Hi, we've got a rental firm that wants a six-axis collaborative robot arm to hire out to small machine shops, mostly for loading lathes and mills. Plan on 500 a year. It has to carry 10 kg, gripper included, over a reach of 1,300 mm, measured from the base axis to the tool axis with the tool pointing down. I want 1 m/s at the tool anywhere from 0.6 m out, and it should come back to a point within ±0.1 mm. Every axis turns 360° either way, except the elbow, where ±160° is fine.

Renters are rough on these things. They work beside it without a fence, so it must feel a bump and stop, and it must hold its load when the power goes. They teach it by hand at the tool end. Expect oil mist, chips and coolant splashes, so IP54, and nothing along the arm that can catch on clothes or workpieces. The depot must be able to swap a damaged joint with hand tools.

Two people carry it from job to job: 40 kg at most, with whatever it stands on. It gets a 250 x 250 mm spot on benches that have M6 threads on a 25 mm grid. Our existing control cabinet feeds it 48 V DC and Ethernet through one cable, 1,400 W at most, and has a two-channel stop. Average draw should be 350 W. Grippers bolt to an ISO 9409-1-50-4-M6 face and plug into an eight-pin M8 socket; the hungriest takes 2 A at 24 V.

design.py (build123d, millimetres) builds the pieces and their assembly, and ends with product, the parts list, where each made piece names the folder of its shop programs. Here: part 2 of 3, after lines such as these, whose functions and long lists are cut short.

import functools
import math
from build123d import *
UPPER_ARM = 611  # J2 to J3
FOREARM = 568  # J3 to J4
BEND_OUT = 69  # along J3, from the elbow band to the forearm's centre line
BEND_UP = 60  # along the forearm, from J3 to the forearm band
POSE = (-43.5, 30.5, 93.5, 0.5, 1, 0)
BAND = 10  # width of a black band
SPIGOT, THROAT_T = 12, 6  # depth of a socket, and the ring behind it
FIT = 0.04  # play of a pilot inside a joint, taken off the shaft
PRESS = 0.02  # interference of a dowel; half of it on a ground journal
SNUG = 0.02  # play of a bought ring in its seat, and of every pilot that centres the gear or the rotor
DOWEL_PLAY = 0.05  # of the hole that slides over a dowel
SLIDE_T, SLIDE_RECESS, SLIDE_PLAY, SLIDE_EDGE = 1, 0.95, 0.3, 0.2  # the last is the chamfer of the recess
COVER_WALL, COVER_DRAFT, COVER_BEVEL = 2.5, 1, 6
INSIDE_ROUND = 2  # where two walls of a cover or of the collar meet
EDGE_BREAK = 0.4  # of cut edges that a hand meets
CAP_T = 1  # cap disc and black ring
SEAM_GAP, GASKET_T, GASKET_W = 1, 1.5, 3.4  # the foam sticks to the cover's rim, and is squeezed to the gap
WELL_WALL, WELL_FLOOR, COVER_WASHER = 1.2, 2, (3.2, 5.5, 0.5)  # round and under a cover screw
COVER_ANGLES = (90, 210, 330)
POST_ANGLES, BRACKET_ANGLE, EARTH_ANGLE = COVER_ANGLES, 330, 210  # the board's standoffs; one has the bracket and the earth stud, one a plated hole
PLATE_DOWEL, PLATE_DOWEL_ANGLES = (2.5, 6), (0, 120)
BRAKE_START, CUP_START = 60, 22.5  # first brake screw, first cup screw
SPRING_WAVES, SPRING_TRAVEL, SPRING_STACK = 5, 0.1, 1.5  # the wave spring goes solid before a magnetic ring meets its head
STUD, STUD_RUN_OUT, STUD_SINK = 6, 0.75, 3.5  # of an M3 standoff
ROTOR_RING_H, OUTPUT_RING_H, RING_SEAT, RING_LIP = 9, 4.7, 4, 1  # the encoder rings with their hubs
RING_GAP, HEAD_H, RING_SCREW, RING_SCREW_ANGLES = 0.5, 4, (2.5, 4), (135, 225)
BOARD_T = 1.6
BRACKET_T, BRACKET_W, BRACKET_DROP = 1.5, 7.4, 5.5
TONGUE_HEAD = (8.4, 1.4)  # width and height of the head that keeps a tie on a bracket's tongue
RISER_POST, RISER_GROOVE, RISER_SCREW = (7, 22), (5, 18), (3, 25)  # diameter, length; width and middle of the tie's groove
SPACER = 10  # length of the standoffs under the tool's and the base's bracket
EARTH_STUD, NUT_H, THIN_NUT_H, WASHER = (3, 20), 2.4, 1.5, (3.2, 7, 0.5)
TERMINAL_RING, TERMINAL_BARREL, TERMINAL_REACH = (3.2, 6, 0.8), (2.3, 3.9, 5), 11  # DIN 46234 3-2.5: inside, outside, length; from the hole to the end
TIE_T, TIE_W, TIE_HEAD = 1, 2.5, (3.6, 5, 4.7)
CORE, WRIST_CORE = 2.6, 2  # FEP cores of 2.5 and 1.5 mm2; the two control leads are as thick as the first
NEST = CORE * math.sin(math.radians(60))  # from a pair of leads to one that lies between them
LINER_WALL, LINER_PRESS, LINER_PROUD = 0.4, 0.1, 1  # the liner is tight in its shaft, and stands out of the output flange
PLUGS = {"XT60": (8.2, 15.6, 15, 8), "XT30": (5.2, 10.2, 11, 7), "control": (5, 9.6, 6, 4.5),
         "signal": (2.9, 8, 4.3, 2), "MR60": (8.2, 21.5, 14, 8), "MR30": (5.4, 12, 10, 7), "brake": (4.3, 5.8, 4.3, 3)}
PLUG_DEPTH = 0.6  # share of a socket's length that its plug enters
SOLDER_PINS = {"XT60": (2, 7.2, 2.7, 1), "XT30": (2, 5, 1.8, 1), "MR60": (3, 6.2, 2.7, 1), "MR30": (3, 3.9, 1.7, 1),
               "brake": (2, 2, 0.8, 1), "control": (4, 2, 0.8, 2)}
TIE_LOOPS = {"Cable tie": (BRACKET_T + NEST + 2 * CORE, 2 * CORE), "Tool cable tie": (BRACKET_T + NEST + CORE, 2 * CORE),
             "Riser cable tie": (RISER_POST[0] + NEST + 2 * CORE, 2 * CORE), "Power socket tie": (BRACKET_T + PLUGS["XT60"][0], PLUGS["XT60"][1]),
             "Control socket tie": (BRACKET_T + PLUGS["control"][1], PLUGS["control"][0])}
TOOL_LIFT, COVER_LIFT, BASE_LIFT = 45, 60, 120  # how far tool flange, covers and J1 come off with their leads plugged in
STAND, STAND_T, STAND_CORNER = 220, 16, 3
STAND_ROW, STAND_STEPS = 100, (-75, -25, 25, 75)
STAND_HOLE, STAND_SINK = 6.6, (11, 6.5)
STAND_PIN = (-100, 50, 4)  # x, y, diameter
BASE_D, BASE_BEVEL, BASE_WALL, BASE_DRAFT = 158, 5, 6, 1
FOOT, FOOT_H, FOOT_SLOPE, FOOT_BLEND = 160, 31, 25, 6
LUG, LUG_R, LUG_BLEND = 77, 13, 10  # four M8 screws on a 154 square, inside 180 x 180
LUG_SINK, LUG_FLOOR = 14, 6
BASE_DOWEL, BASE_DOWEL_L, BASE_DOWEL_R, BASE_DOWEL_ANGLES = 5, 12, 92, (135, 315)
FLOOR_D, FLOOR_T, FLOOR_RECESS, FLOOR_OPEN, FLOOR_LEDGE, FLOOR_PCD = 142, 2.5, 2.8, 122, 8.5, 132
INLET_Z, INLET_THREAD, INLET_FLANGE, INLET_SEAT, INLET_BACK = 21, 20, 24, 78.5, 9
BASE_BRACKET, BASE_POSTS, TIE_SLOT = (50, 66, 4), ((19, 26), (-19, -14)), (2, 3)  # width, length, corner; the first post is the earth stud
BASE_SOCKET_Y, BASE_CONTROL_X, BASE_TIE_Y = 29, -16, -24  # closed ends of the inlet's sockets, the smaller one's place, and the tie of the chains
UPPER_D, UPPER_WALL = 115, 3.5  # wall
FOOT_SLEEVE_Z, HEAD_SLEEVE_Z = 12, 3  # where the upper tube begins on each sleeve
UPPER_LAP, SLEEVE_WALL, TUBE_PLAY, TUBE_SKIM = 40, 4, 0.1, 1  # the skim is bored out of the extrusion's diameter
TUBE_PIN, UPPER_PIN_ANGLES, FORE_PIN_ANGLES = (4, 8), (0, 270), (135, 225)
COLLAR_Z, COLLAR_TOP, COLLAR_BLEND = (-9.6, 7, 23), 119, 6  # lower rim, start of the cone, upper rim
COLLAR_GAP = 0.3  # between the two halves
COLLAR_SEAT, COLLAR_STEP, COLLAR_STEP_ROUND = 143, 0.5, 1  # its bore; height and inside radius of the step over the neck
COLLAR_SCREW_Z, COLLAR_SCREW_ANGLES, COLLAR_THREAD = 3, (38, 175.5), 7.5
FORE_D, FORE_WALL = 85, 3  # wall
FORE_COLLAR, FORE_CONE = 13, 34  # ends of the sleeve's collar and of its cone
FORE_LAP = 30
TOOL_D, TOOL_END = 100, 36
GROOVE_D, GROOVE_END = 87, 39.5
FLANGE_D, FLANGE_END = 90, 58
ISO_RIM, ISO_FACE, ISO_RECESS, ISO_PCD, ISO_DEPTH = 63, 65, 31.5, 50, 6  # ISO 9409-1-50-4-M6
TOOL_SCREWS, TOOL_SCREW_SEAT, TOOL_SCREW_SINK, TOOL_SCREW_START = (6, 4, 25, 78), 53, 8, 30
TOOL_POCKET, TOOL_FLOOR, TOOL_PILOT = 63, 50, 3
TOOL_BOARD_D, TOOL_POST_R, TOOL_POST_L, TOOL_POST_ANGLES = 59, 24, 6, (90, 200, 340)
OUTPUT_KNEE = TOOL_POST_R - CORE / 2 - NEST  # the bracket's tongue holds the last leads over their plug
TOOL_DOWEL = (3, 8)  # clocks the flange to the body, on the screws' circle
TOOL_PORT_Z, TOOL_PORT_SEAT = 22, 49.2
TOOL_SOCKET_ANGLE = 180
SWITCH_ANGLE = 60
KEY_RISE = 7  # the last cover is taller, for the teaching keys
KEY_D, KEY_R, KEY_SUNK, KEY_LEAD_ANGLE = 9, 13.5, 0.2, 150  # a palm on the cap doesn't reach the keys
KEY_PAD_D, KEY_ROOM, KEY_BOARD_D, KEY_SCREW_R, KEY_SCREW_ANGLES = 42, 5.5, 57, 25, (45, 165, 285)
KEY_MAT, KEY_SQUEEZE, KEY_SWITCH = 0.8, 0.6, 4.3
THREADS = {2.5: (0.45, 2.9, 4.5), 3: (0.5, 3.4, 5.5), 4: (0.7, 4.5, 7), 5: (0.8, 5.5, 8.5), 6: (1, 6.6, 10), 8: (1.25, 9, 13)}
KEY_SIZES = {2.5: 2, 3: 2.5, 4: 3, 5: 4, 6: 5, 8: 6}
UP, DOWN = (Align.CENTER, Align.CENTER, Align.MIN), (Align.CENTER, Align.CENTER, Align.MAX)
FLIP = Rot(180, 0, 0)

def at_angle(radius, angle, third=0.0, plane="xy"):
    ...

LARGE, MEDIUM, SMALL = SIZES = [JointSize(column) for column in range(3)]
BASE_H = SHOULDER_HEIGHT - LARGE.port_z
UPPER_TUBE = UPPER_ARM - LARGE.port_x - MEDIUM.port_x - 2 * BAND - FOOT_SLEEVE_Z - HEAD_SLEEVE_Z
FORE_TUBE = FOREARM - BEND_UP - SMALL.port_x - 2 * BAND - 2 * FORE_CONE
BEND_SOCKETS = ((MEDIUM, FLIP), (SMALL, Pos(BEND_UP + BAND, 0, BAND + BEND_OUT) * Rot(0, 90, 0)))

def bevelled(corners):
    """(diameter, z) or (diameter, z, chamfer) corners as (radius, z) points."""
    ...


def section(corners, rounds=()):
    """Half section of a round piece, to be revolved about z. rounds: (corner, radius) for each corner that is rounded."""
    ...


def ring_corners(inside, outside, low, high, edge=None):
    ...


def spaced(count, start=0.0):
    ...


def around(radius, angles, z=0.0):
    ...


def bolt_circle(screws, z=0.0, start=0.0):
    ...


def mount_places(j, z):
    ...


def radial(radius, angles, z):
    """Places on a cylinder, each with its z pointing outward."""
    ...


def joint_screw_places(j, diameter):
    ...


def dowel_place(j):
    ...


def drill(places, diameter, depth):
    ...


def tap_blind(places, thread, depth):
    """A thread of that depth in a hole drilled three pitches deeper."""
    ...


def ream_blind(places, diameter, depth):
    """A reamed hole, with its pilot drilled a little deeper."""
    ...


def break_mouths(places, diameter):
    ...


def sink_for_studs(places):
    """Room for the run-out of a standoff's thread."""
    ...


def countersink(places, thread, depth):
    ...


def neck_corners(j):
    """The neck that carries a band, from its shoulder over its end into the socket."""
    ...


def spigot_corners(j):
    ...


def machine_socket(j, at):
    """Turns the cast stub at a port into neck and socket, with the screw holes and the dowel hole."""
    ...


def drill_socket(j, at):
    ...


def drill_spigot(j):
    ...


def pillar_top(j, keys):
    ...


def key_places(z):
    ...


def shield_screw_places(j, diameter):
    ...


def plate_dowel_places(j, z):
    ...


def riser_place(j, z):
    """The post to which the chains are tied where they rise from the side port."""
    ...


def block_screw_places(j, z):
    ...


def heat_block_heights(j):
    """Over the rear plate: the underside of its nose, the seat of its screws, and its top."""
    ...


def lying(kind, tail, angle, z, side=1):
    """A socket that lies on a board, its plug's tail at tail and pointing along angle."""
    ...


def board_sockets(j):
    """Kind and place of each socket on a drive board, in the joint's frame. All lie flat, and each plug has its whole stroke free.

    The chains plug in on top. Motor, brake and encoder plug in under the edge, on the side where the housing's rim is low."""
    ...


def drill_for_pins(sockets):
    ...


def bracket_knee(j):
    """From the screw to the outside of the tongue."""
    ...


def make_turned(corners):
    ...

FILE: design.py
BRAKE_DISC, BRAKE_ARMATURE, BRAKE_GAP, BRAKE_HEADS_PROUD = 2, 2, 0.15, 1


def brake_sleeve(j):
    return THREADS[j.brake_screws[1]][2]


def brake_screw_seat(j):
    return j.brake_z + j.brake[1] - j.brake_screws[1] + BRAKE_HEADS_PROUD


def brake_coil_corners(j):
    low = j.brake_z + BRAKE_DISC + BRAKE_ARMATURE + BRAKE_GAP
    return ring_corners(j.brake_seat[0] + 3.5, j.brake_screws[3] - brake_sleeve(j) - 1.2, low, j.brake_z + j.brake[1] - 2)


def make_brake_body(j):
    low, top = j.brake_z + BRAKE_DISC + BRAKE_ARMATURE + BRAKE_GAP, j.brake_z + j.brake[1]
    screws = bolt_circle(j.brake_screws, top, BRAKE_START)
    with BuildPart() as body:
        revolve(section(ring_corners(j.brake_seat[0] + 1, j.brake[0], low, top, 0.3)))
        if j.brake_screws[3] + brake_sleeve(j) > j.brake[0]:  # the screws stand in lugs
            with Locations(*screws):
                Cylinder(brake_sleeve(j) / 2 + 0.8, top - low, align=DOWN)
        revolve(section(brake_coil_corners(j)), mode=Mode.SUBTRACT)
        with Locations(*screws):
            Cylinder(brake_sleeve(j) / 2, j.brake[1], align=DOWN)
        drill(screws, THREADS[j.brake_screws[1]][1], j.brake[1])
        drill(screws, brake_sleeve(j) + 0.3, top - brake_screw_seat(j))
    return body.part


def make_brake_armature(j):
    low = j.brake_z + BRAKE_DISC
    with BuildPart() as plate:
        revolve(section(ring_corners(j.brake_seat[0] + 1, j.brake[0], low, low + BRAKE_ARMATURE)))
        drill(bolt_circle(j.brake_screws, low + BRAKE_ARMATURE, BRAKE_START), brake_sleeve(j) + 0.2, BRAKE_ARMATURE)
    return plate.part


def make_brake_disc(j):
    with BuildPart() as disc:
        with BuildSketch(Plane.XY.offset(j.brake_z)) as bore:
            Circle(j.brake_seat[0] / 2)
            Rectangle(j.brake_seat[1], j.brake_seat[0], mode=Mode.INTERSECT)
        revolve(section(ring_corners(0, j.brake_screws[3] - brake_sleeve(j) - 1, j.brake_z, j.brake_z + BRAKE_DISC)))
        extrude(bore.sketch, amount=BRAKE_DISC, mode=Mode.SUBTRACT)
    return disc.part


def make_cable_liner(j):
    """Its flare is shut in between the shaft's tip and the encoder ring."""
    bore, outside, flare, low, top = j.cable_bore - 2 * LINER_WALL, j.cable_bore + LINER_PRESS, j.shaft_tip - 0.2, -j.flange_floor - LINER_PROUD, j.shaft_end + LINER_WALL
    return make_turned([(bore, low), (outside, low), (outside, j.shaft_end), (flare, j.shaft_end), (flare, top), (bore, top)])


def make_earth_terminal():
    (hole, ring, t), (bore, barrel, length) = TERMINAL_RING, TERMINAL_BARREL
    with BuildPart() as terminal:
        with BuildSketch():
            Circle(ring / 2)
            Rectangle(TERMINAL_REACH - length + t, bore, align=(Align.MIN, Align.CENTER))
            Circle(hole / 2, mode=Mode.SUBTRACT)
        extrude(amount=t)
        with BuildSketch(Plane.YZ.offset(TERMINAL_REACH)):
            with Locations((0, barrel / 2)):
                Circle(barrel / 2)
                Circle(bore / 2, mode=Mode.SUBTRACT)
        extrude(amount=-length)
    return terminal.part


def make_cable_tie(length, width):
    with BuildPart() as tie:
        with BuildSketch():
            RectangleRounded(length + 2 * TIE_T, width + 2 * TIE_T, TIE_T)
            Rectangle(length, width, mode=Mode.SUBTRACT)
        extrude(amount=TIE_W / 2, both=True)
        with Locations(Pos(0, (width + TIE_HEAD[0]) / 2) * Rot(0, 0, 90)):
            Box(*TIE_HEAD)
    return tie.part


def ring_screw_places(j, on_rotor):
    """Outer ends of an encoder hub's two set screws, whose tips bear on the rotor hub or on the hollow shaft."""
    seat = (j.encoder[0] if on_rotor else j.shaft_tip) - SNUG
    z = j.ring_z + RING_SEAT / 2 if on_rotor else j.ring_top - (OUTPUT_RING_H + RING_LIP) / 2
    return radial(seat / 2 + RING_SCREW[1], RING_SCREW_ANGLES, z)


def encoder_ring_sizes(j, on_rotor):
    """Bore and outside; the output's ring turns inside the rotor's."""
    return j.encoder if on_rotor else (j.shaft_tip, j.encoder[0] - 3)


def ring_threads(j, on_rotor):
    """Mouth and length of the set screws' holes."""
    bore, outside = encoder_ring_sizes(j, on_rotor)
    wall = (outside - bore) / 2
    return [p * Pos(0, 0, wall - RING_SCREW[1] + 0.1) for p in ring_screw_places(j, on_rotor)], wall + 0.3


def make_encoder_ring(j, on_rotor):
    """A magnetic track on an aluminium hub, which keeps it away from the brake's field. The rotor's stops on a shoulder, the output's on the liner's flare."""
    (bore, outside), low, top = encoder_ring_sizes(j, on_rotor), j.ring_top - OUTPUT_RING_H, j.ring_top
    lip = j.cable_bore - 2 * LINER_WALL
    mouths, length = ring_threads(j, on_rotor)
    with BuildPart() as ring:
        revolve(section(ring_corners(bore, outside, j.ring_z, top, 0.15) if on_rotor else
                        [(bore, low, 0.3), (outside, low, 0.3), (outside, top, 0.3), (lip, top, 0.5), (lip, top - RING_LIP), (bore, top - RING_LIP)]))
        drill(mouths, RING_SCREW[0], length)
    return ring.part


def make_encoder_head(j):
    """One board reads both rings; its three spacers carry the drive board."""
    with BuildPart() as head:
        with BuildSketch():
            Circle(j.head_r)
            for angle in POST_ANGLES:
                with Locations(Rot(0, 0, angle) * Pos(j.post[0] / 2, 0)):
                    SlotCenterToCenter(j.post[0], 6.4)
            Circle(j.shaft_bearing[0] / 2 + 0.5, mode=Mode.SUBTRACT)
        extrude(amount=BOARD_T)
        with Locations(*around(j.post[0], POST_ANGLES)):
            Cylinder(2.75, HEAD_H, align=UP)
        drill(around(j.post[0], POST_ANGLES, HEAD_H), 3.2, HEAD_H)
    return head.part


def make_board_socket(kind):
    height, width, length, _ = PLUGS[kind]
    with BuildPart() as socket:
        Box(height, width, length, align=UP)
        extrude(plug_nose(kind, length), amount=-PLUG_DEPTH * length, mode=Mode.SUBTRACT)
    return socket.part


def plug_nose(kind, z):
    """Its one cut corner keys the plug."""
    height, width, _, _ = PLUGS[kind]
    with BuildSketch(Plane.XY.offset(z)) as nose:
        Rectangle(height - 1, width - 1)
        chamfer(nose.vertices().sort_by_distance((height, width))[0], height / 4)
    return nose.sketch


def make_plug(kind):
    height, width, length, more = PLUGS[kind]
    with BuildPart() as plug:
        with Locations((0, 0, length)):
            Box(height - 0.4, width, more, align=UP)
        chamfer(plug.edges().filter_by(Axis.Z), height / 6)
        extrude(plug_nose(kind, length), amount=-PLUG_DEPTH * length)
    return plug.part


# ---------------------------------------------------------------- Stand and base
def stand_holes():
    rows = [(a, s * STAND_ROW) for a in STAND_STEPS for s in (-1, 1)]
    return rows + [(y, x) for x, y in rows] + [(x * STAND_ROW, y * STAND_ROW) for x in (-1, 1) for y in (-1, 1)]


def lug_places(z):
    return [Pos(x * LUG, y * LUG, z) for x, y in ((1, 1), (-1, 1), (-1, -1), (1, -1))]


def make_stand_plate():
    with BuildPart() as stand:
        Box(STAND, STAND, STAND_T, align=UP)
        chamfer(stand.edges().filter_by(Axis.Z), STAND_CORNER)
        chamfer(stand.edges().filter_by(Plane.XY), EDGE_BREAK)
        holes = [Pos(x, y, STAND_T) for x, y in stand_holes()]
        drill(holes, STAND_HOLE, STAND_T)
        drill(holes, *STAND_SINK)
        break_mouths(holes, STAND_SINK[0])
        drill(lug_places(STAND_T), 8, STAND_T)
        ream_blind(around(BASE_DOWEL_R, BASE_DOWEL_ANGLES, STAND_T), BASE_DOWEL - PRESS, BASE_DOWEL_L / 2)
        drill([Pos(*STAND_PIN[:2], STAND_T)], STAND_PIN[2], STAND_T)
    return stand.part


INLET = Pos(0, INLET_SEAT, INLET_Z) * Rot(-90, 0, 0)


@functools.cache
def base_skin(low=0.0, high=0.0):
    """Drum and foot as they are cast, from low to high over the base's own ends."""
    lean, shoulder = math.tan(math.radians(BASE_DRAFT)), BASE_H - BAND
    drum = lambda z: BASE_D + 2 * lean * ((FOOT_H + shoulder) / 2 - z)
    toe = drum(FOOT_H) + 2 * FOOT_H / math.tan(math.radians(FOOT_SLOPE))
    blend_end = FOOT_H + 0.65 * FOOT_BLEND
    with BuildPart() as skin:
        with BuildSketch(Plane.XY.offset(low)) as foot:
            Rectangle(FOOT + 1, FOOT + 1)
            with Locations(*lug_places(0)):
                Circle(LUG_R)
            fillet([v for v in foot.vertices() if abs(max(abs(v.X), abs(v.Y)) - (FOOT + 1) / 2) < 0.01], LUG_BLEND)
        extrude(amount=blend_end - low, taper=BASE_DRAFT)
        with BuildSketch(Plane.XZ) as side:
            with BuildLine():
                Polyline(*bevelled([(0, low), (toe, low), (toe, 0.01), (drum(FOOT_H), FOOT_H), (drum(blend_end), blend_end), (0, blend_end)]), close=True)
            make_face()
            fillet(side.vertices().sort_by_distance((drum(FOOT_H) / 2, FOOT_H))[0], FOOT_BLEND)
        revolve(mode=Mode.INTERSECT)
        revolve(section([(0, FOOT_H - 1), (drum(FOOT_H) - 0.02, FOOT_H - 1), (drum(shoulder - BASE_BEVEL), shoulder - BASE_BEVEL),
                         (LARGE.port + 1, shoulder), (LARGE.port - 2, BASE_H + high), (0, BASE_H + high)]))
    return skin.part


def base_room_corners(reach=30):
    inside, throat = BASE_D - 2 * BASE_WALL, BASE_H - SPIGOT - THROAT_T
    return [(0, -reach), (FLOOR_OPEN, -reach), (FLOOR_OPEN, FLOOR_LEDGE), (inside, FLOOR_LEDGE, 2), (inside, throat - 3, 2),
            (LARGE.throat, throat), (LARGE.throat, BASE_H + reach), (0, BASE_H + reach)]


def floor_screw_places(z):
    return [p * FLIP for p in around(FLOOR_PCD / 2, spaced(4, 45), z)]


def base_post_places(z):
    return [Pos(x, y, z) * FLIP for x, y in BASE_POSTS]


def base_socket(kind, x, on_edge):
    return kind, Pos(x, BASE_SOCKET_Y, BASE_DECK + PLUGS[kind][on_edge] / 2) * Rot(0, 0, -90) * Rot(0, 90, 0) * Rot(0, 0, 90 * on_edge)


BASE_DECK = FLOOR_RECESS + SPACER + BRACKET_T
BASE_SOCKETS = {"power": base_socket("XT60", 0, False), "control": base_socket("control", BASE_CONTROL_X, True)}
SOCKET_TIES = {f"{use.title()} socket tie": (at.position.X, BASE_SOCKET_Y - PLUGS[kind][2] / 2) for use, (kind, at) in BASE_SOCKETS.items()}


def make_base():
    with BuildPart() as base:
        add(base_skin())
        revolve(section(base_room_corners()), mode=Mode.SUBTRACT)
        machine_socket(LARGE, Pos(0, 0, BASE_H))
        drill(lug_places(FOOT_H), THREADS[8][1], FOOT_H)
        drill(lug_places(FOOT_H), LUG_SINK, FOOT_H - LUG_FLOOR)
        drill(around(BASE_DOWEL_R, BASE_DOWEL_ANGLES, FOOT_H), BASE_DOWEL + DOWEL_PLAY, FOOT_H)
        drill([FLIP], FLOOR_D + 0.4, FLOOR_RECESS)
        drill(floor_screw_places(0), 3, FLOOR_LEDGE + 0.1)
        drill([INLET * Pos(0, 0, 3)], INLET_FLANGE + 1, 3)
        drill([INLET], INLET_THREAD, 12)
    return base.part


def make_base_floor():
    with BuildPart() as floor:
        Cylinder(FLOOR_D / 2, FLOOR_T, align=UP)
        countersink(floor_screw_places(0) + base_post_places(0), 3, FLOOR_T)
    return floor.part


def make_base_bracket():
    """The inlet's two sockets and J1's chains are tied to it, each through a pair of slots."""
    with BuildPart() as bracket:
        with BuildSketch():
            RectangleRounded(*BASE_BRACKET)
            for tie, place in {**SOCKET_TIES, "Cable tie": (0, BASE_TIE_Y)}.items():
                with Locations(place):
                    with GridLocations(TIE_LOOPS[tie][1] + TIE_SLOT[0], 0, 2, 1):
                        Rectangle(*TIE_SLOT, mode=Mode.SUBTRACT)
        extrude(amount=BRACKET_T)
        drill([p * FLIP for p in base_post_places(BRACKET_T)], THREADS[3][1], BRACKET_T)
    return bracket.part


def make_inlet():
    """M20 panel socket for the cabinet's cable. It comes with short tails, whose two sockets and earth terminal pass through its hole."""
    with BuildPart() as inlet:
        revolve(section([(0, -INLET_BACK), (INLET_THREAD, -INLET_BACK, 0.6), (INLET_THREAD, 0), (INLET_FLANGE, 0), (INLET_FLANGE, 4, 0.5), (21, 4), (21, 20, 0.6),
                         (17, 20), (17, 8), (0, 8)]))
        with Locations(*around(5.5, spaced(10), 8)):
            Cylinder(0.9, 8, align=UP)
    return inlet.part


# ---------------------------------------------------------------- Links
def tube_seat(tube, wall):
    return tube - 2 * wall + TUBE_SKIM


def tube_corners(outside, wall, length, lap):
    seat, bore = tube_seat(outside, wall), outside - 2 * wall
    return [(outside, 0), (outside, length), (seat, length, 0.5), (seat, length - lap - 1), (bore, length - lap - 1), (bore, lap + 1), (seat, lap + 1), (seat, 0, 0.5)]


def tube_pin_places(outside, length, lap, angles):
    return [p for z in (lap / 2, length - lap / 2) for p in radial(outside / 2, angles, z)]


def drill_for_tube_pins(places):
    drill([p * Pos(0, 0, 0.1) for p in places], TUBE_PIN[0] - PRESS, TUBE_PIN[1] + 1)


def make_tube(outside, wall, length, lap, angles):
    """Both ends are faced and bored for their sleeves. The four pin holes come from one jig, and so set the two joints' axes parallel."""
    with BuildPart() as tube:
        revolve(section(tube_corners(outside, wall, length, lap)))
        drill_for_tube_pins(tube_pin_places(outside, length, lap, angles))
    return tube.part


UPPER = (UPPER_D, UPPER_WALL, UPPER_TUBE, UPPER_LAP, UPPER_PIN_ANGLES)
FORE = (FORE_D, FORE_WALL, FORE_TUBE, FORE_LAP, FORE_PIN_ANGLES)


def sleeve_pin_places(tube, start, far_end=False):
    """A sleeve in the tube's far end faces the other way."""
    outside, wall, _, lap, angles = tube
    return radial((tube_seat(outside, wall) - TUBE_PLAY) / 2, [-a if far_end else a for a in angles], start + lap / 2)


def make_upper_tube():
    return make_tube(*UPPER)


def make_forearm_tube():
    return make_tube(*FORE)


def lap_corners(tube, wall, start, length):
    """The end of a sleeve that is bonded and pinned into a tube."""
    outside = tube_seat(tube, wall) - TUBE_PLAY
    return [(tube, start), (outside, start), (outside, start + length, 1), (tube - 2 * wall - 2 * SLEEVE_WALL, start + length, 0.5)]


def shoulder_sleeve_corners():
    lap = lap_corners(UPPER_D, UPPER_WALL, FOOT_SLEEVE_Z, UPPER_LAP)
    return [*spigot_corners(LARGE), (COLLAR_SEAT, 0), (COLLAR_SEAT, COLLAR_Z[1] - 1), (UPPER_D + 14, FOOT_SLEEVE_Z), *lap,
            (lap[-1][0], FOOT_SLEEVE_Z - 3), (LARGE.rim, COLLAR_Z[1] - 1)]


def collar_screw_places(diameter, halves=(0, 180)):
    return radial(diameter / 2, [a + half for half in halves for a in COLLAR_SCREW_ANGLES], COLLAR_SCREW_Z)


def make_shoulder_sleeve():
    with BuildPart() as sleeve:
        revolve(section(shoulder_sleeve_corners()))
        drill_spigot(LARGE)
        drill_for_tube_pins(sleeve_pin_places(UPPER, FOOT_SLEEVE_Z))
        tap_blind(collar_screw_places(COLLAR_SEAT + 0.1), 3, COLLAR_THREAD)
    return sleeve.part


def elbow_sleeve_corners():
    lap = lap_corners(UPPER_D, UPPER_WALL, HEAD_SLEEVE_Z, UPPER_LAP)
    return [*spigot_corners(MEDIUM), (UPPER_D, 0, EDGE_BREAK), *lap, (lap[-1][0], 7), (MEDIUM.rim, 0)]


def make_elbow_sleeve():
    with BuildPart() as sleeve:
        revolve(section(elbow_sleeve_corners()))
        drill_spigot(MEDIUM)
        drill_for_tube_pins(sleeve_pin_places(UPPER, HEAD_SLEEVE_Z, far_end=True))
    return sleeve.part


def forearm_sleeve_corners():
    lap = lap_corners(FORE_D, FORE_WALL, FORE_CONE, FORE_LAP)
    return [*spigot_corners(SMALL), (SMALL.port, 0, EDGE_BREAK), (SMALL.port, FORE_COLLAR), *lap, (lap[-1][0], 4), (SMALL.rim, 0)]


def make_forearm_sleeve():
    with BuildPart() as sleeve:
        revolve(section(forearm_sleeve_corners()))
        drill_spigot(SMALL)
        drill_for_tube_pins(sleeve_pin_places(FORE, FORE_CONE))
    return sleeve.part


def collar_corners():
    low, knee, top = COLLAR_Z
    return [(LARGE.neck + 0.3, low), (LARGE.port, low + 0.05), (LARGE.port, knee), (COLLAR_TOP, top - 0.05), (UPPER_D + 0.4, top),
            (UPPER_D + 0.4, top - 2), (COLLAR_SEAT, knee - 0.2), (COLLAR_SEAT, COLLAR_STEP + 0.1), (LARGE.neck + 0.3, COLLAR_STEP)]


def make_collar_half(drilled=True):
    *_, knee, _, step = corners = collar_corners()
    with BuildPart() as collar:
        revolve(section(corners, [(knee, INSIDE_ROUND), (step, COLLAR_STEP_ROUND)]), revolution_arc=180)
        fillet([e for e in collar.edges().filter_by(GeomType.CIRCLE) if abs(e.arc_center.Z - COLLAR_Z[1]) < 0.01], COLLAR_BLEND)
        split(bisect_by=Plane.XZ.offset(-COLLAR_GAP / 2), keep=Keep.BOTTOM)
        if drilled:
            countersink(collar_screw_places(LARGE.port, [0]), 3, 5)
    return collar.part


@functools.cache
def bend_body(inner=False):
    """A reducing quarter bend, lofted through circles that fan about its inner corner."""
    wall = MEDIUM.wall * inner
    start, end = MEDIUM.port / 2, SMALL.port / 2
    with BuildPart() as body:
        for step in range(7):
            cos, sin = math.cos(math.radians(15 * step)), math.sin(math.radians(15 * step))
            near = Vector(BEND_UP - (BEND_UP - start) * cos, 0, BAND + (BEND_OUT - end) * sin)
            far = Vector(BEND_UP - (BEND_UP + start) * cos, 0, BAND + (BEND_OUT + end) * sin)
            across = (near - far).normalized()
            with BuildSketch(Plane((near + far) / 2, x_dir=across, z_dir=across.cross(Vector(0, 1, 0)))):
                Circle((near - far).length / 2 - wall)
        loft()
    return body.part


def bend_stub_corners(j, end=0.0):
    return [(j.throat, end), (j.port, end), (j.port, -BAND), (j.port - 4, -BAND - 0.5), (j.port - 6, -SPIGOT - THROAT_T - 4), (j.throat, -SPIGOT - THROAT_T + 1)]


def make_elbow_bend():
    with BuildPart() as bend:
        add(bend_body())
        add(bend_body(inner=True), mode=Mode.SUBTRACT)
        for j, at in BEND_SOCKETS:
            revolve(at * section(bend_stub_corners(j)), Axis(at))
            machine_socket(j, at)
    return bend.part


# ---------------------------------------------------------------- Tool end
def tool_body_corners():
    return [(TOOL_D, -TOOL_END, 1.2), (TOOL_D, -BAND, 1.2), *neck_corners(SMALL), (SMALL.throat, -SPIGOT), (SMALL.throat, -TOOL_END, 0.4)]


def tool_port(angle):
    return radial(TOOL_PORT_SEAT, [angle], -TOOL_PORT_Z)[0]


TOOL_PORTS = ((TOOL_SOCKET_ANGLE, 10, 16), (SWITCH_ANGLE, 12, 16))  # angle, thread of pitch 0.75, spot face
TOOL_THREAD = 9  # depth of the six threads
TOOL_DOWEL_AT = Pos(TOOL_SCREWS[3] / 2, 0, -TOOL_END)


def make_tool_body():
    with BuildPart() as body:
        revolve(section(tool_body_corners()))
        drill_socket(SMALL, Location())
        tap_blind([p * FLIP for p in bolt_circle(TOOL_SCREWS, -TOOL_END, TOOL_SCREW_START)], TOOL_SCREWS[1], TOOL_THREAD)
        ream_blind([TOOL_DOWEL_AT * FLIP], TOOL_DOWEL[0] - PRESS, TOOL_DOWEL[1] / 2)
        for angle, thread, spot in TOOL_PORTS:
            drill([tool_port(angle) * Pos(0, 0, 2)], spot, 2)
            drill([tool_port(angle)], thread, 16)
    return body.part


def tool_flange_corners():
    pilot = SMALL.throat - FIT
    return [(0, ISO_DEPTH - ISO_FACE), (ISO_RECESS, ISO_DEPTH - ISO_FACE), (ISO_RECESS, -ISO_FACE, 0.5), (ISO_RIM, -ISO_FACE, 1), (ISO_RIM, -FLANGE_END),
            (FLANGE_D, -FLANGE_END, 1.2), (FLANGE_D, -GROOVE_END - 1.5), (GROOVE_D, -GROOVE_END), (GROOVE_D, -TOOL_END, EDGE_BREAK), (pilot, -TOOL_END),
            (pilot, TOOL_PILOT - TOOL_END, 0.5), (TOOL_POCKET, TOOL_PILOT - TOOL_END), (TOOL_POCKET, -TOOL_FLOOR), (0, -TOOL_FLOOR)]


ISO_THREAD, POST_THREAD = 8, 7  # depths

def make_tool_flange():
    with BuildPart() as flange:
        revolve(section(tool_flange_corners()))
        threads, pin = [p * FLIP for p in around(ISO_PCD / 2, spaced(4, 45), -ISO_FACE)], [Pos(ISO_PCD / 2, 0, -ISO_FACE) * FLIP]
        tap_blind(threads, 6, ISO_THREAD)
        ream_blind(pin, 6, ISO_DEPTH)
        break_mouths(threads + pin, 6)
        screws = [p * FLIP for p in bolt_circle(TOOL_SCREWS, -FLANGE_END, TOOL_SCREW_START)]
        drill(screws, THREADS[TOOL_SCREWS[1]][1], FLANGE_END - TOOL_END)
        drill(screws, TOOL_SCREW_SINK, FLANGE_END - TOOL_SCREW_SEAT)
        break_mouths(screws, TOOL_SCREW_SINK)
        ream_blind([TOOL_DOWEL_AT], TOOL_DOWEL[0] + DOWEL_PLAY, TOOL_DOWEL[1] / 2 + 0.5)
        tap_blind(around(TOOL_POST_R, TOOL_POST_ANGLES, -TOOL_FLOOR), 3, POST_THREAD)
        sink_for_studs(around(TOOL_POST_R, TOOL_POST_ANGLES, -TOOL_FLOOR))
    return flange.part


TOOL_BOARD_Z = TOOL_POST_L - TOOL_FLOOR


def standing(kind, x, y, angle=0):
    return kind, Pos(x, y, TOOL_BOARD_Z + BOARD_T) * Rot(0, 0, angle)


TOOL_SOCKETS = {"control": standing("control", 0, 0, BRACKET_ANGLE), "tool": standing("signal", -20, 0),
                "switch": standing("brake", *tuple(at_angle(19, SWITCH_ANGLE - 25))[:2], SWITCH_ANGLE - 25)}


def make_round_board(diameter, holes, hole, sockets=()):
    with BuildPart() as board:
        Cylinder(diameter / 2, BOARD_T, align=UP)
        drill([p * Pos(0, 0, BOARD_T) for p in holes], hole, BOARD_T)
        drill_for_pins(sockets)
    return board.part


def make_tool_board():
    return make_round_board(TOOL_BOARD_D, around(TOOL_POST_R, TOOL_POST_ANGLES), 3.2, TOOL_SOCKETS.values())


def make_key_board():
    return make_round_board(KEY_BOARD_D, around(KEY_SCREW_R, KEY_SCREW_ANGLES), 2.4)


KEY_BOARD_Z = SMALL.length + KEY_RISE - CAP_T - COVER_WALL - KEY_ROOM - BOARD_T
KEY_SOCKET = lying("signal", at_angle(-3, KEY_LEAD_ANGLE), KEY_LEAD_ANGLE, KEY_BOARD_Z, -1)


def make_keypad():
    """Five silicone keys on one mat; the key board squeezes its rim against the cover."""
    with BuildPart() as pad:
        revolve(section([(KEY_PAD_D - 3, -KEY_SQUEEZE), (KEY_PAD_D, -KEY_SQUEEZE), (KEY_PAD_D - 0.2, KEY_ROOM), (0, KEY_ROOM),
                         (0, KEY_ROOM - KEY_MAT), (KEY_PAD_D - 3.2, KEY_ROOM - KEY_MAT)]))
        with Locations(*key_places(KEY_ROOM)):
            Cone(KEY_D / 2, KEY_D / 2 - 0.15, COVER_WALL + CAP_T - KEY_SUNK, align=UP)
        fillet(pad.edges().group_by(Axis.Z)[-1], 0.8)
    return pad.part


def make_tool_socket():
    """M8 socket with eight contacts, screwed in from the front."""
    with BuildPart() as socket:
        revolve(section([(0, -15), (6, -15), (6, -12), (10, -12, 0.4), (10, 0), (13, 0), (13, 3, 0.4), (8, 3), (8, -4), (5.4, -4), (5.4, 2.5), (0, 2.5)]))
        drill([Pos(0, 0, 2.5), *around(1.7, spaced(7), 2.5)], 0.7, 5)
    return socket.part


def make_dust_cap():
    """Low rubber cap, pushed into the socket. It has no strap that could catch."""
    return make_turned([(5.5, -2), (8.25, -2), (8.25, 3), (11.5, 3), (11.5, 7, 1), (0, 7), (0, 3), (5.5, 3)])


def make_switch_body():
    with BuildPart() as body:  # 12 mm panel push button
        revolve(section([(0, -18), (10, -18), (10, -12), (12, -12), (12, 0), (14, 0), (14, 1.5, 0.8), (9.2, 1.5), (9.2, -1.6), (10.2, -1.6), (10.2, -2.6), (0, -2.6)]))
    return body.part


def make_switch_button():
    return make_turned([(0, -2.6), (10.1, -2.6), (10.1, -1.6), (9.1, -1.6), (9.1, 1.8, 0.3), (0, 1.8)])


# ---------------------------------------------------------------- Standard parts
def hex_socket(across, z):
    with BuildSketch(Plane.XY.offset(z)) as key:
        RegularPolygon(across / 2, 6, major_radius=False)
    return key.sketch


@functools.cache
def make_cap_screw(thread, length):
    pitch, _, head = THREADS[thread]
    with BuildPart() as screw:
        revolve(section([(0, -length), (thread, -length, 0.6 * pitch), (thread, 0), (head, 0), (head, thread, thread / 10), (0, thread)]))
        extrude(hex_socket(KEY_SIZES[thread], thread), amount=-0.55 * thread, mode=Mode.SUBTRACT)
    return screw.part


@functools.cache
def make_countersunk_screw(thread, length):
    with BuildPart() as screw:
        revolve(section([(0, -length), (thread, -length, 0.1 * thread), (thread, -0.62 * thread), (2.24 * thread, 0), (0, 0)]))
        extrude(hex_socket(KEY_SIZES[thread] - 0.5, 0), amount=-0.44 * thread, mode=Mode.SUBTRACT)
    return screw.part


def make_tapping_screw():
    return make_turned([(0, -6.5), (0.4, -6.5), (2.2, -4.74), (2.2, 0), (4.2, 0), (4.2, 1.06), (2.8, 1.83), (0, 1.83)])


def make_set_screw(thread, length, key=1.3):
    with BuildPart() as screw:
        revolve(section([(0, -length), (thread, -length, 0.12 * thread), (thread, 0), (0, 0)]))
        extrude(hex_socket(key, 0), amount=-1.2 * key, mode=Mode.SUBTRACT)
    return screw.part


def make_nut(height):
    with BuildPart() as nut:
        revolve(section([(3, 0), (6.49, 0, 0.44), (6.49, height, 0.44), (3, height)]))
        extrude(hex_socket(5.5, 0), amount=height, mode=Mode.INTERSECT)
    return nut.part


def make_dowel(diameter, length):
    return make_turned([(0, 0), (diameter, 0, diameter / 10), (diameter, length, diameter / 10), (0, length)])


def standoff_depth(length):
    return min(length - 1.5, 7)


@functools.cache
def make_standoff(length):
    """Brass, M3, male and female."""
    with BuildPart() as standoff:
        revolve(section([(0, -STUD), (3, -STUD, 0.3), (3, -STUD_RUN_OUT), (2.35, -STUD_RUN_OUT), (2.35, 0), (6.49, 0, 0.44), (6.49, length, 0.44), (0, length)]))
        with BuildSketch():
            RegularPolygon(5.5 / 2, 6, major_radius=False, rotation=30)
        extrude(amount=length + STUD, both=True, mode=Mode.INTERSECT)
        drill([Pos(0, 0, length)], 3, standoff_depth(length))
    return standoff.part


# ---------------------------------------------------------------- The arm in its pose
LINKS = ("foot", "turret", "upper arm", "forearm", "wrist link 1", "wrist link 2", "tool")
AXIS_NAMES = ("base", "shoulder", "elbow", "wrist 1", "wrist 2", "wrist 3")
ELBOW_RANGE, FULL_RANGE = 160, 360


class ArmJoint:
    """A joint in the arm: where its housing stands, the socket that holds its output flange, and its angle as drawn."""

    def __init__(self, number, size, at, socket, angle):
        reach = ELBOW_RANGE if AXIS_NAMES[number] == "elbow" else FULL_RANGE
        self.range = [-reach - angle, reach - angle]
        self.name, self.size, self.at, self.socket, self.port = AXIS_NAMES[number], size, at, socket, at * size.side_port
        self.before, self.after, self.rotor = LINKS[number], LINKS[number + 1], f"{self.name} rotor"
        self.housing_turns = number < 2
        self.case, self.output = (self.after, self.before) if self.housing_turns else (self.before, self.after)


def arm_joints():
    base, shoulder, elbow, wrist_1, wrist_2, wrist_3 = POSE
    at_1 = BASE * Pos(0, 0, BASE_H) * Rot(0, 0, base)
    at_2 = at_1 * LARGE.side_port * Rot(0, 0, 180 - shoulder)
    at_3 = at_2 * Pos(UPPER_ARM, 0, LARGE.port_z - MEDIUM.port_z) * Rot(0, 0, 180)
    out_3 = at_3 * Rot(0, 0, 180 + elbow)
    at_4 = out_3 * FLIP * Pos(FOREARM, 0, BAND + BEND_OUT - SMALL.port_z) * Rot(0, 0, 180)
    out_4 = at_4 * Rot(0, 0, 90 - shoulder + elbow - wrist_1)
    at_5 = out_4 * SMALL.side_port.inverse()
    out_5 = at_5 * Rot(0, 0, wrist_2 - 90)
    at_6 = out_5 * SMALL.side_port.inverse()
    rows = ((LARGE, at_1, BASE * Pos(0, 0, BASE_H), base), (LARGE, at_2, at_1 * LARGE.side_port, -shoulder), (MEDIUM, at_3, out_3, elbow),
            (SMALL, at_4, out_4, elbow - shoulder - wrist_1), (SMALL, at_5, out_5, wrist_2), (SMALL, at_6, at_6 * Rot(0, 0, wrist_3), wrist_3))
    return [ArmJoint(number, *row) for number, row in enumerate(rows)]


BASE = Pos(0, 0, STAND_T)
J1, J2, J3, J4, J5, J6 = JOINTS = arm_joints()
BEND, TOOL = J3.socket * FLIP, J6.socket
BEND_PORT = BEND * BEND_SOCKETS[1][1]

# ---------------------------------------------------------------- Copies, joins and the order of assembly
PLACES, BODIES, JOINS = {}, {link: [] for link in LINKS}, []
PLUG_NAMES = {"XT60": "Main power", "XT30": "Power", "control": "Control", "signal": "Signal", "MR60": "Main motor", "MR30": "Motor", "brake": "Two-pole"}


def fit(name, body, *places):
    """Lists copies of a piece on a body, and gives their names."""
    known = PLACES.setdefault(name, [])
    names = [f"{name}-{len(known) + k + 1}" for k in range(len(places))]
    known.extend(places)
    BODIES.setdefault(body, []).extend(names)
    return names


def copies(name, piece):
    return [at * piece for at in PLACES[name]]


def join(names, host, how):
    JOINS.extend([name, host[0], how] for name in names)
    return names


def z_of(at):
    return at.z_axis.direction


def put(names, at, travel):
    """A step: the copies come down the z axis of at, or up it if the travel is negative."""
    return {"put": names, "from": z_of(at) * math.copysign(1, travel), "travel": abs(travel)}


def screw_in(name, body, frame, places, travel=60):
    places = [frame * p for p in places]
    names = fit(name, body, *places)
    if (z_of(places[0]) - z_of(places[-1])).length < 0.01:
        return [put(names, places[0], travel)]
    return [put([name], at, travel) for name, at in zip(names, places)]


def built_aside(name, steps, at, travel):
    return [{"group": name, "steps": steps}, put([f"@{name}"], at, travel)]


def solder(board, body, frame, kind, at):
    socket = join(fit(f"{PLUG_NAMES[kind]} socket", body, frame * at), board, "solder")
    side = 1 if (at.position.Z > (frame.inverse() * PLACES[board[0].rpartition("-")[0]][-1]).position.Z + BOARD_T / 2) else -1
    return put(socket, frame, 30 * side)


def plug_in(body, frame, kind, at, side):
    """A lead's plug comes from that side to the mouth of its socket, and goes in by its stroke."""
    path = [z_of(frame * at) * (PLUG_DEPTH * PLUGS[kind][2] + 0.5), (frame * Pos(side)).position - frame.position]
    return {"put": fit(f"{PLUG_NAMES[kind]} plug", body, frame * at), "path": path}


def open_side(j, at):
    """A plug on top of a drive board comes from above; one under it comes in from the edge."""
    flat = Vector(at.position.X, at.position.Y)
    return Vector(0, 0, 30) if at.position.Z > j.board_z else (flat - z_of(at) * flat.dot(z_of(at))).normalized() * 40


def build_motor(joint):
    """Stator carrier with the motor, the rotor in its bearings and its seal, and the gear's cam on the rotor's nose."""
    j, at, case, rotor, far = joint.size, joint.at, joint.case, joint.rotor, joint.size.length
    piece = lambda role, body, z=0: fit(f"{j.name} {role}", body, at * Pos(0, 0, z))
    carrier, hub, shield = piece("stator carrier", case), piece("rotor hub", rotor), piece("end shield", case)
    joint.hub = hub
    joint.stator, joint.magnets, joint.cam = piece("stator", case), piece("magnet ring", rotor), piece("wave generator", rotor)
    front, rear = ((join(piece("rotor bearing inner ring", rotor, z), hub, "press"), piece("rotor bearing outer ring", case, z))
                   for z in (j.front_bearing_z, j.rear_bearing_z))
    rotor_steps = [{"put": hub}, put(join(joint.magnets, hub, "glue"), at, -far), put(front[0] + front[1], at, -far),
                   put(rear[0] + rear[1], at, far)]
    return [{"put": carrier},
            put(join(joint.stator, carrier, "glue") + piece("windings", case), at, far),
            *built_aside(f"{joint.name} rotor", rotor_steps, at, far),
            put(join(fit(f"{j.name} rotor seal", case, at * Pos(0, 0, j.front_bearing_z - 1) * FLIP), carrier, "press"), at, -far),
            put(shield, at, far),
            put(join(fit("Dowel 2.5 mm", case, *[at * p for p in plate_dowel_places(j, j.plate_z - PLATE_DOWEL[1] / 2)]), shield, "press"), at, 30),
            *screw_in("Shield screw", case, at, shield_screw_places(j, j.carrier)),
            put(joint.cam, at, -far),
            *screw_in(f"{j.name} cam screw", rotor, at, [p * FLIP for p in bolt_circle(j.cam_screws, j.nose_z - j.cam_web)], far)]


def build_output(joint):
    """The gear unit: cup and rigid ring are centred on the crossed roller bearing and meshed without the cam. Then the hollow shaft."""
    j, out, body = joint.size, joint.socket, joint.output
    inner, outer = fit(f"{j.name} main bearing inner ring", body, out), fit(f"{j.name} main bearing outer ring", joint.case, joint.at)
    seal = fit(f"{j.name} output seal", joint.case, joint.at * Pos(0, 0, 1))
    joint.cup, joint.shaft = fit(f"{j.name} flexspline", body, out), fit(f"{j.name} hollow shaft", body, out)
    # The seal comes fitted in the bearing; here it is a step of its own
    return [{"put": inner + outer}, put(join(seal, outer, "press"), out, -40),
            put(fit(f"{j.name} friction shim", body, out), out, j.length), put(joint.cup, out, j.length),
            *screw_in(f"{j.name} cup screw", body, out, bolt_circle(j.cup_screws, j.cup_z + j.cup_boss[1], CUP_START), j.length),
            put(join(fit(f"{j.name} circular spline", joint.case, joint.at), outer, "press"), out, j.length),
            put(join(joint.shaft, inner, "glue"), out, j.length)]


def tie_on(name, body, hosts, at):
    tie = fit(name, body, at)
    for host in hosts:
        join(tie, [host], "tie")
    return {"put": tie, "in_place": "tied"}


def tie_to_face(name, body, hosts, face):
    """A tie round a tongue or a plate and what lies on it; the x of face points away from the sheet."""
    return tie_on(name, body, hosts, face * Pos(TIE_LOOPS[name][0] / 2 - BRACKET_T, 0, 0))


def tongue_place(bracket_at, knee):
    """On the face of a bracket's tongue, at the height of its tie; x points away from it."""
    return bracket_at * Pos(knee, 0, TONGUE_HEAD[1] + 0.1 + TIE_W / 2 - BRACKET_DROP)


def board_bracket_at(j):
    return Rot(0, 0, BRACKET_ANGLE) * Pos(j.post[0], 0, j.board_top) * Rot(0, 0, 180)


def deck_place(x, y, way):
    """On the base bracket, with x up and z along y or against it."""
    return Location(Plane((x, y, BASE_DECK), x_dir=(0, 0, 1), z_dir=(0, way, 0)))


def riser_tie_at(j):
    return riser_place(j, j.brake_z + RISER_GROOVE[1])


def beside_post(chain, k):
    """Where a lead lies at the riser post: power on one side, control and earth on the other."""
    across = (RISER_POST[0] + CORE) / 2
    return Pos(0, -across - NEST) if chain == "earth" else Pos(k * CORE, across if chain == "power" else -across)


def terminal_places(stud, targets):
    """Earth terminals, one on the other, each pointing at the place to which its lead runs."""
    turn = lambda way: math.degrees(math.atan2(way.Y, way.X))
    return [Pos(stud) * Pos(0, 0, k * TERMINAL_RING[2]) * Rot(0, 0, turn(target.position - stud)) for k, target in enumerate(targets)]


def joint_terminals(j):
    return terminal_places(at_angle(j.post[0], BRACKET_ANGLE, j.board_top + BRACKET_T + THIN_NUT_H), [Location(), riser_tie_at(j) * beside_post("earth", 0)])


TOOL_SPACER_AT = Rot(0, 0, TOOL_POST_ANGLES[-1]) * Pos(TOOL_POST_R, 0, TOOL_BOARD_Z + BOARD_T + WASHER[2])
TOOL_BRACKET_AT = TOOL_SPACER_AT * Pos(0, 0, SPACER + BRACKET_T) * Rot(0, 180, 0)
BASE_TIE_AT = deck_place(0, BASE_TIE_Y, 1)
BASE_TERMINALS = terminal_places(Vector(*BASE_POSTS[0], BASE_DECK), [BASE_TIE_AT, INLET])


def bolt_terminals(body, frame, places):
    """The two terminals of an earth stud, and the nut that draws them together."""
    return [*[put(fit("Earth terminal", body, frame * at), frame, 30) for at in places],
            *screw_in("Nut", body, frame, [places[-1] * Pos(0, 0, TERMINAL_RING[2])], 30)]


def build_rear(joint):
    """Inner seal, brake, encoders and drive board, behind the motor. From the rear plate on, all of it is screwed, and comes off again."""
    j, at, case, far = joint.size, joint.at, joint.case, joint.size.length
    piece = lambda role, body, z=0: fit(f"{j.name} {role}", body, at * Pos(0, 0, z))
    board, block, (_, block_seat, block_top) = piece("drive board", case, j.board_z), piece("heat block", case, j.brake_z), heat_block_heights(j)
    idle = "centre power" if joint is J6 else "keys"  # the motor rail ends at the last joint, which alone has keys
    sockets = {use: socket for use, socket in board_sockets(j).items() if use != "keys" or j is SMALL}
    soldered = [solder(board, case, at, *socket) for socket in sockets.values()]
    bracket, stud = fit(f"{j.name} cable bracket", case, at * board_bracket_at(j)), around(j.post[0], [BRACKET_ANGLE])[0]
    joint.riser_post = fit("Riser post", case, at * riser_place(j, j.brake_z))
    # The inner seal goes over the shaft's cone in plain view, and the hollow shaft floats in the bearing behind it.
    return [put(join(fit(f"{j.name} inner seal", joint.rotor, at * Pos(0, 0, j.inner_seal_z + j.inner_seal[2]) * FLIP), joint.hub, "press"), at, far),
            put(join(piece("shaft bearing outer ring", joint.rotor, j.shaft_bearing_z), joint.hub, "glue")
                + piece("shaft bearing inner ring", joint.output, j.shaft_bearing_z), at, far),
            put(join(fit(f"{j.name} cable liner", joint.output, joint.socket), joint.shaft, "press"), at, far),
            put(piece("bearing shim", case, j.plate_z - SPRING_STACK), at, far),
            put(piece("wave spring", case, j.plate_z - j.spring_h), at, far),
            put(piece("rear plate", case, j.plate_z), at, far),
            put(piece("brake disc", joint.rotor) + piece("brake armature", case) + piece("brake body", case) + piece("brake coil", case), at, far),
            *screw_in(f"{j.name} brake screw", case, at, bolt_circle(j.brake_screws, brake_screw_seat(j), BRAKE_START), far),
            put(piece("output encoder ring", joint.output), at, far),
            *screw_in("Ring set screw", joint.output, at, ring_screw_places(j, False), 20),
            put(piece("rotor encoder ring", joint.rotor), at, far),
            *screw_in("Ring set screw", joint.rotor, at, ring_screw_places(j, True), 20),
            *screw_in(f"{j.name} board standoff", case, at, around(j.post[0], POST_ANGLES, j.brake_z), far),
            put(joint.riser_post, at, far),
            *screw_in("Riser screw", case, at, [riser_place(j, j.brake_z + RISER_POST[1])], far),
            put(block, at, far),
            *screw_in("Heat block screw", case, at, block_screw_places(j, j.brake_z + block_seat), far),
            put(join(piece("gap pad", case, j.brake_z + block_top), block, "glue"), at, far),
            put(piece("encoder head", case, j.head_z), at, far),
            *built_aside(f"{joint.name} board", [{"put": board}, *soldered], at, far),
            put(bracket, at, far),
            *screw_in("Board screw", case, at, around(j.post[0], [a for a in POST_ANGLES if a != BRACKET_ANGLE], j.board_top), far),
            *screw_in("Earth stud", case, at, [stud * Pos(0, 0, j.head_z - standoff_depth(j.post[1]) + 0.6 + EARTH_STUD[1])], far),
            *screw_in("Thin nut", case, at, [stud * Pos(0, 0, j.board_top + BRACKET_T)], far),
            *[plug_in(case, at, *socket, open_side(j, socket[1])) for use, socket in sockets.items() if use != idle and not use.startswith("port")],
            tie_to_face("Tool cable tie" if joint is J6 else "Cable tie", case, bracket, at * tongue_place(board_bracket_at(j), bracket_knee(j))),
            *screw_in(f"{'Key' if joint is J6 else j.name} cover standoff", case, at, around(j.cover_r, COVER_ANGLES, j.brake_z), far)]


def build_joint(joint):
    """A whole joint, as it is run in on the bench. The chains that pass its shaft are tied at its board, and hang out at its flange."""
    j, at, far = joint.size, joint.at, joint.size.length
    housing = fit(f"{j.name} housing", joint.case, at)
    return [{"put": housing},
            *built_aside(f"{joint.name} motor", build_motor(joint), at, -far),
            # The cam enters the meshed gear last, while the rotor is turned from behind.
            *built_aside(f"{joint.name} output", build_output(joint), at, -far),
            *screw_in(f"{j.name} mount screw", joint.case, at, [p * FLIP for p in mount_places(j, j.main_w - j.bearing_flange)]),
            put(fit(f"{j.name} slide ring", joint.case, at * Pos(0, 0, SLIDE_RECESS - SLIDE_T)), at, -40),
            put(fit(f"{j.name} output flange", joint.output, joint.socket), at, -40),
            *screw_in(f"{j.name} flange screw", joint.output, joint.socket, [p * FLIP for p in bolt_circle(j.flange_screws, -j.flange_t)]),
            *build_rear(joint),
            dowel_in(j, joint.case, joint.port, housing)]


def dowel_in(j, body, socket, host):
    at = socket * dowel_place(j) * Pos(0, 0, -j.dowel[1] / 2)
    return put(join(fit(f"Dowel {j.dowel[0]} mm", body, at), host, "press"), at, 40)


def fasten(j, body, socket, band=True):
    """The ring of radial screws that holds a spigot in its socket, and the band over them."""
    steps = screw_in("Joint screw", body, socket, joint_screw_places(j, j.neck))
    # The band is a closed ring: it waits on the barrel, and is then stretched into its place
    return steps + [{"put": fit(f"{j.name} band", body, socket), "in_place": "opened"}] if band else steps


def build_cover(joint):
    """The chains from the side port are plugged in, earthed and tied, and the cover closes the joint."""
    j, at, case, keys = joint.size, joint.at, joint.case, joint is J6
    top = at * Pos(0, 0, j.length + KEY_RISE * keys - CAP_T)
    cover = fit("Key cover" if keys else f"{j.name} cover", case, at)
    steps = [{"put": cover},
             put(join(fit(f"{j.name} cap ring", case, top), cover, "glue"), at, 30),
             put(join(fit("Key disc" if keys else f"{j.name} cap disc", case, top), cover, "glue"), at, 30),
             put(join(fit(f"{j.name} gasket", case, at * Location(j.seam) * Pos(0, 0, SEAM_GAP / 2 - GASKET_T)), cover, "glue"), at, -60)]
    if keys:
        board = fit("Key board", case, at * Pos(0, 0, KEY_BOARD_Z))
        steps += [put(fit("Keypad", case, at * Pos(0, 0, KEY_BOARD_Z + BOARD_T)), at, -70),
                  *built_aside("keys", [{"put": board}, solder(board, case, at, *KEY_SOCKET), plug_in(case, at, *KEY_SOCKET, (0, 0, -20))], at, -70),
                  *screw_in("Key board screw", case, at, [p * FLIP for p in around(KEY_SCREW_R, KEY_SCREW_ANGLES, KEY_BOARD_Z)])]
    wells = around(j.cover_r, COVER_ANGLES, pillar_top(j, keys) + WELL_FLOOR)
    return [*[plug_in(case, at, *socket, open_side(j, socket[1])) for use, socket in board_sockets(j).items() if use.startswith("port")],
            *bolt_terminals(case, at, joint_terminals(j)),
            tie_on("Riser cable tie", case, joint.riser_post, at * riser_tie_at(j) * Pos(0, -NEST / 2) * Rot(0, 0, 90)),
            *built_aside(f"{joint.name} cover", steps, at, COVER_LIFT), *screw_in("Cover washer", case, at, wells),
            *screw_in("Cover screw", case, at, [p * Pos(0, 0, COVER_WASHER[2]) for p in wells])]


def build_tube(name, body, tube, sizes, sleeves):
    """A tube with a sleeve bonded into each end; tube and sleeves are (name, place).

    The pins go in while the adhesive is wet. They clock the sleeves, hold them should a bond fail, and earth the tube."""
    host, (outside, _, length, lap, angles) = fit(tube[0], body, tube[1]), sizes
    steps = [put(join(fit(sleeve, body, at), host, "glue"), at, -70) for sleeve, at in sleeves]
    for k, place in enumerate(tube_pin_places(outside, length, lap, angles)):
        pin = fit("Tube pin", body, tube[1] * place * Pos(0, 0, -TUBE_PIN[1] - 0.1))
        steps.append(put(join(join(pin, host, "press"), steps[k // len(angles)]["put"], "press"), tube[1] * place, 20))
    return built_aside(name, [{"put": host}, *steps], sleeves[0][1], 60)


def build_tool_end():
    """The flange is held off the body while its three leads are plugged in; their loops then coil into the body."""
    body, flange, board = fit("Tool body", "tool", TOOL), fit("Tool flange", "tool", TOOL), fit("Tool board", "tool", TOOL * Pos(0, 0, TOOL_BOARD_Z))
    socket_at, switch_at = TOOL * tool_port(TOOL_SOCKET_ANGLE), TOOL * tool_port(SWITCH_ANGLE)
    socket, bracket = fit("Tool socket", "tool", socket_at), fit("Output bracket", "tool", TOOL * TOOL_BRACKET_AT)
    flange_steps = [{"put": flange}, *screw_in("Tool standoff", "tool", TOOL, around(TOOL_POST_R, TOOL_POST_ANGLES, -TOOL_FLOOR)),
                    *built_aside("tool board", [{"put": board}, *[solder(board, "tool", TOOL, *s) for s in TOOL_SOCKETS.values()]], TOOL, 40),
                    *screw_in("Tool board screw", "tool", TOOL, around(TOOL_POST_R, TOOL_POST_ANGLES[:-1], TOOL_BOARD_Z + BOARD_T)),
                    put(fit("Washer", "tool", TOOL * TOOL_SPACER_AT * Pos(0, 0, -WASHER[2])), TOOL, 40),
                    *screw_in("Bracket standoff", "tool", TOOL, [TOOL_SPACER_AT]), put(bracket, TOOL, 40),
                    *screw_in("Bracket screw", "tool", TOOL, [TOOL_BRACKET_AT * FLIP]),
                    *[plug_in("tool", TOOL, *s, (0, 0, 20)) for s in TOOL_SOCKETS.values()],
                    tie_to_face("Tool cable tie", "tool", bracket, TOOL * tongue_place(TOOL_BRACKET_AT, OUTPUT_KNEE))]
    body_steps = [{"put": body}, dowel_in(SMALL, "tool", TOOL, body), put(socket, socket_at, 40),
                  put(join(fit("Dowel 3 mm", "tool", TOOL * TOOL_DOWEL_AT * Pos(0, 0, -TOOL_DOWEL[1] / 2)), body, "press"), TOOL, -30),
                  put(fit("Switch body", "tool", switch_at) + fit("Switch button", "tool", switch_at), switch_at, 40)]
    return [*built_aside("tool body", body_steps, TOOL, -60), *fasten(SMALL, "tool", TOOL),
            *built_aside("tool flange", flange_steps, TOOL, -TOOL_LIFT),
            *screw_in("Tool screw", "tool", TOOL, [p * FLIP for p in bolt_circle(TOOL_SCREWS, -TOOL_SCREW_SEAT, TOOL_SCREW_START)]),
            put(join(fit("Dust cap", "tool", socket_at), socket, "press"), socket_at, 40)]


def build_base():
    """The inlet is screwed in with its tails free, and they are then tied down. J1 is held over the bolted base while its leads are plugged in."""
    stand, base, under = fit("Stand plate", "foot", Location()), fit("Base", "foot", BASE), FLOOR_RECESS - FLOOR_T
    bracket = fit("Base bracket", "foot", BASE * Pos(0, 0, BASE_DECK - BRACKET_T))
    sockets = [fit(f"{PLUG_NAMES[kind]} socket", "foot", BASE * at) for kind, at in BASE_SOCKETS.values()]
    floor_steps = [{"put": fit("Base floor", "foot", BASE * Pos(0, 0, under))},
                   put(fit("Bracket standoff", "foot", *[BASE * p for p in base_post_places(FLOOR_RECESS + SPACER)]), BASE, 30),
                   *screw_in("Floor screw", "foot", BASE, base_post_places(under)),
                   put(bracket, BASE, 30), *screw_in("Nut", "foot", BASE, [Pos(*BASE_POSTS[1], BASE_DECK)])]
    base_steps = [{"put": base}, put(fit("Inlet", "foot", BASE * INLET), INLET, 50), dowel_in(LARGE, "foot", J1.socket, base),
                  *built_aside("base floor", floor_steps, BASE, -30), *screw_in("Floor screw", "foot", BASE, floor_screw_places(under)),
                  *[put(socket, BASE, BASE_H) for socket in sockets],
                  *[tie_to_face(tie, "foot", bracket + socket, BASE * deck_place(*place, -1)) for socket, (tie, place) in zip(sockets, SOCKET_TIES.items())]]
    pins = fit("Base dowel", "foot", *around(BASE_DOWEL_R, BASE_DOWEL_ANGLES, STAND_T - BASE_DOWEL_L / 2))
    return [{"put": stand}, put(join(pins, stand, "press"), BASE, 30), *built_aside("base", base_steps, BASE, 40),
            *screw_in("Base screw", "foot", BASE, lug_places(LUG_FLOOR), 120),
            *[plug_in("foot", BASE, *socket, (0, 0, BASE_H)) for socket in BASE_SOCKETS.values()], *bolt_terminals("foot", BASE, BASE_TERMINALS),
            tie_to_face("Cable tie", "foot", bracket, BASE * BASE_TIE_AT),
            *built_aside("base joint", build_joint(J1), J1.at, BASE_LIFT), *fasten(LARGE, "foot", J1.socket)]


def build_arm():
    """From the stand outward, one joint or link after the other; the covers go on last."""
    steps, bend = build_base(), fit("Elbow bend", "forearm", BEND)
    arm = build_joint(J2)
    arm += build_tube("upper tube", "upper arm", ("Upper tube", J2.port * Pos(0, 0, FOOT_SLEEVE_Z)), UPPER, (("Shoulder sleeve", J2.port), ("Elbow sleeve", J3.port)))
    arm += fasten(LARGE, "upper arm", J2.port, band=False)
    for half in (J2.port, J2.port * Rot(0, 0, 180)):
        arm += [put(fit("Collar half", "upper arm", half), half * Rot(-90, 0, 0), 100),
                *screw_in("Collar screw", "upper arm", half, collar_screw_places(LARGE.port, [0]))]
    steps += [*built_aside("shoulder joint", arm, J2.at, 60), *fasten(LARGE, "turret", J2.socket)]
    steps += [*built_aside("elbow joint", build_joint(J3), J3.port, -60), *fasten(MEDIUM, "upper arm", J3.port)]
    bend_steps = [{"put": bend}, dowel_in(MEDIUM, "forearm", J3.socket, bend), dowel_in(SMALL, "forearm", BEND_PORT, bend)]
    steps += [*built_aside("bend", bend_steps, BEND, 60), *fasten(MEDIUM, "forearm", J3.socket)]
    steps += build_tube("forearm tube", "forearm", ("Forearm tube", BEND_PORT * Pos(0, 0, FORE_CONE)), FORE, (("Forearm sleeve", BEND_PORT), ("Forearm sleeve", J4.port)))
    steps += fasten(SMALL, "forearm", BEND_PORT)
    for joint in (J4, J5, J6):
        steps += [*built_aside(joint.name + " joint", build_joint(joint), joint.port, -60), *fasten(SMALL, joint.case, joint.port)]
    return steps + build_tool_end() + [step for joint in JOINTS for step in build_cover(joint)]


# ---------------------------------------------------------------- Cables: lists of (body, place), each running along the z of its place
def tail(kind, at, pin=0.0):
    """Where a lead leaves its plug, so many pitches from the middle."""
    return at * Pos(0, pin * max(CORE, SOLDER_PINS[kind][1]) if pin else 0, PLUGS[kind][2] + PLUGS[kind][3])


def barrel_end(terminal):
    return terminal * Pos(TERMINAL_REACH, 0, TERMINAL_BARREL[1] / 2) * Rot(0, 90, 0)


def on(body, frame, places):
    return [(body, frame * at) for at in places]


def backward(way):
    return [(body, at * FLIP) for body, at in reversed(way)]


def quarter_bend(at, radius):
    """Places round a bend that begins at at and turns toward its x."""
    return [at * Pos(radius, 0, 0) * Rot(0, angle, 0) * Pos(-radius, 0, 0) for angle in (0, 45, 90)]
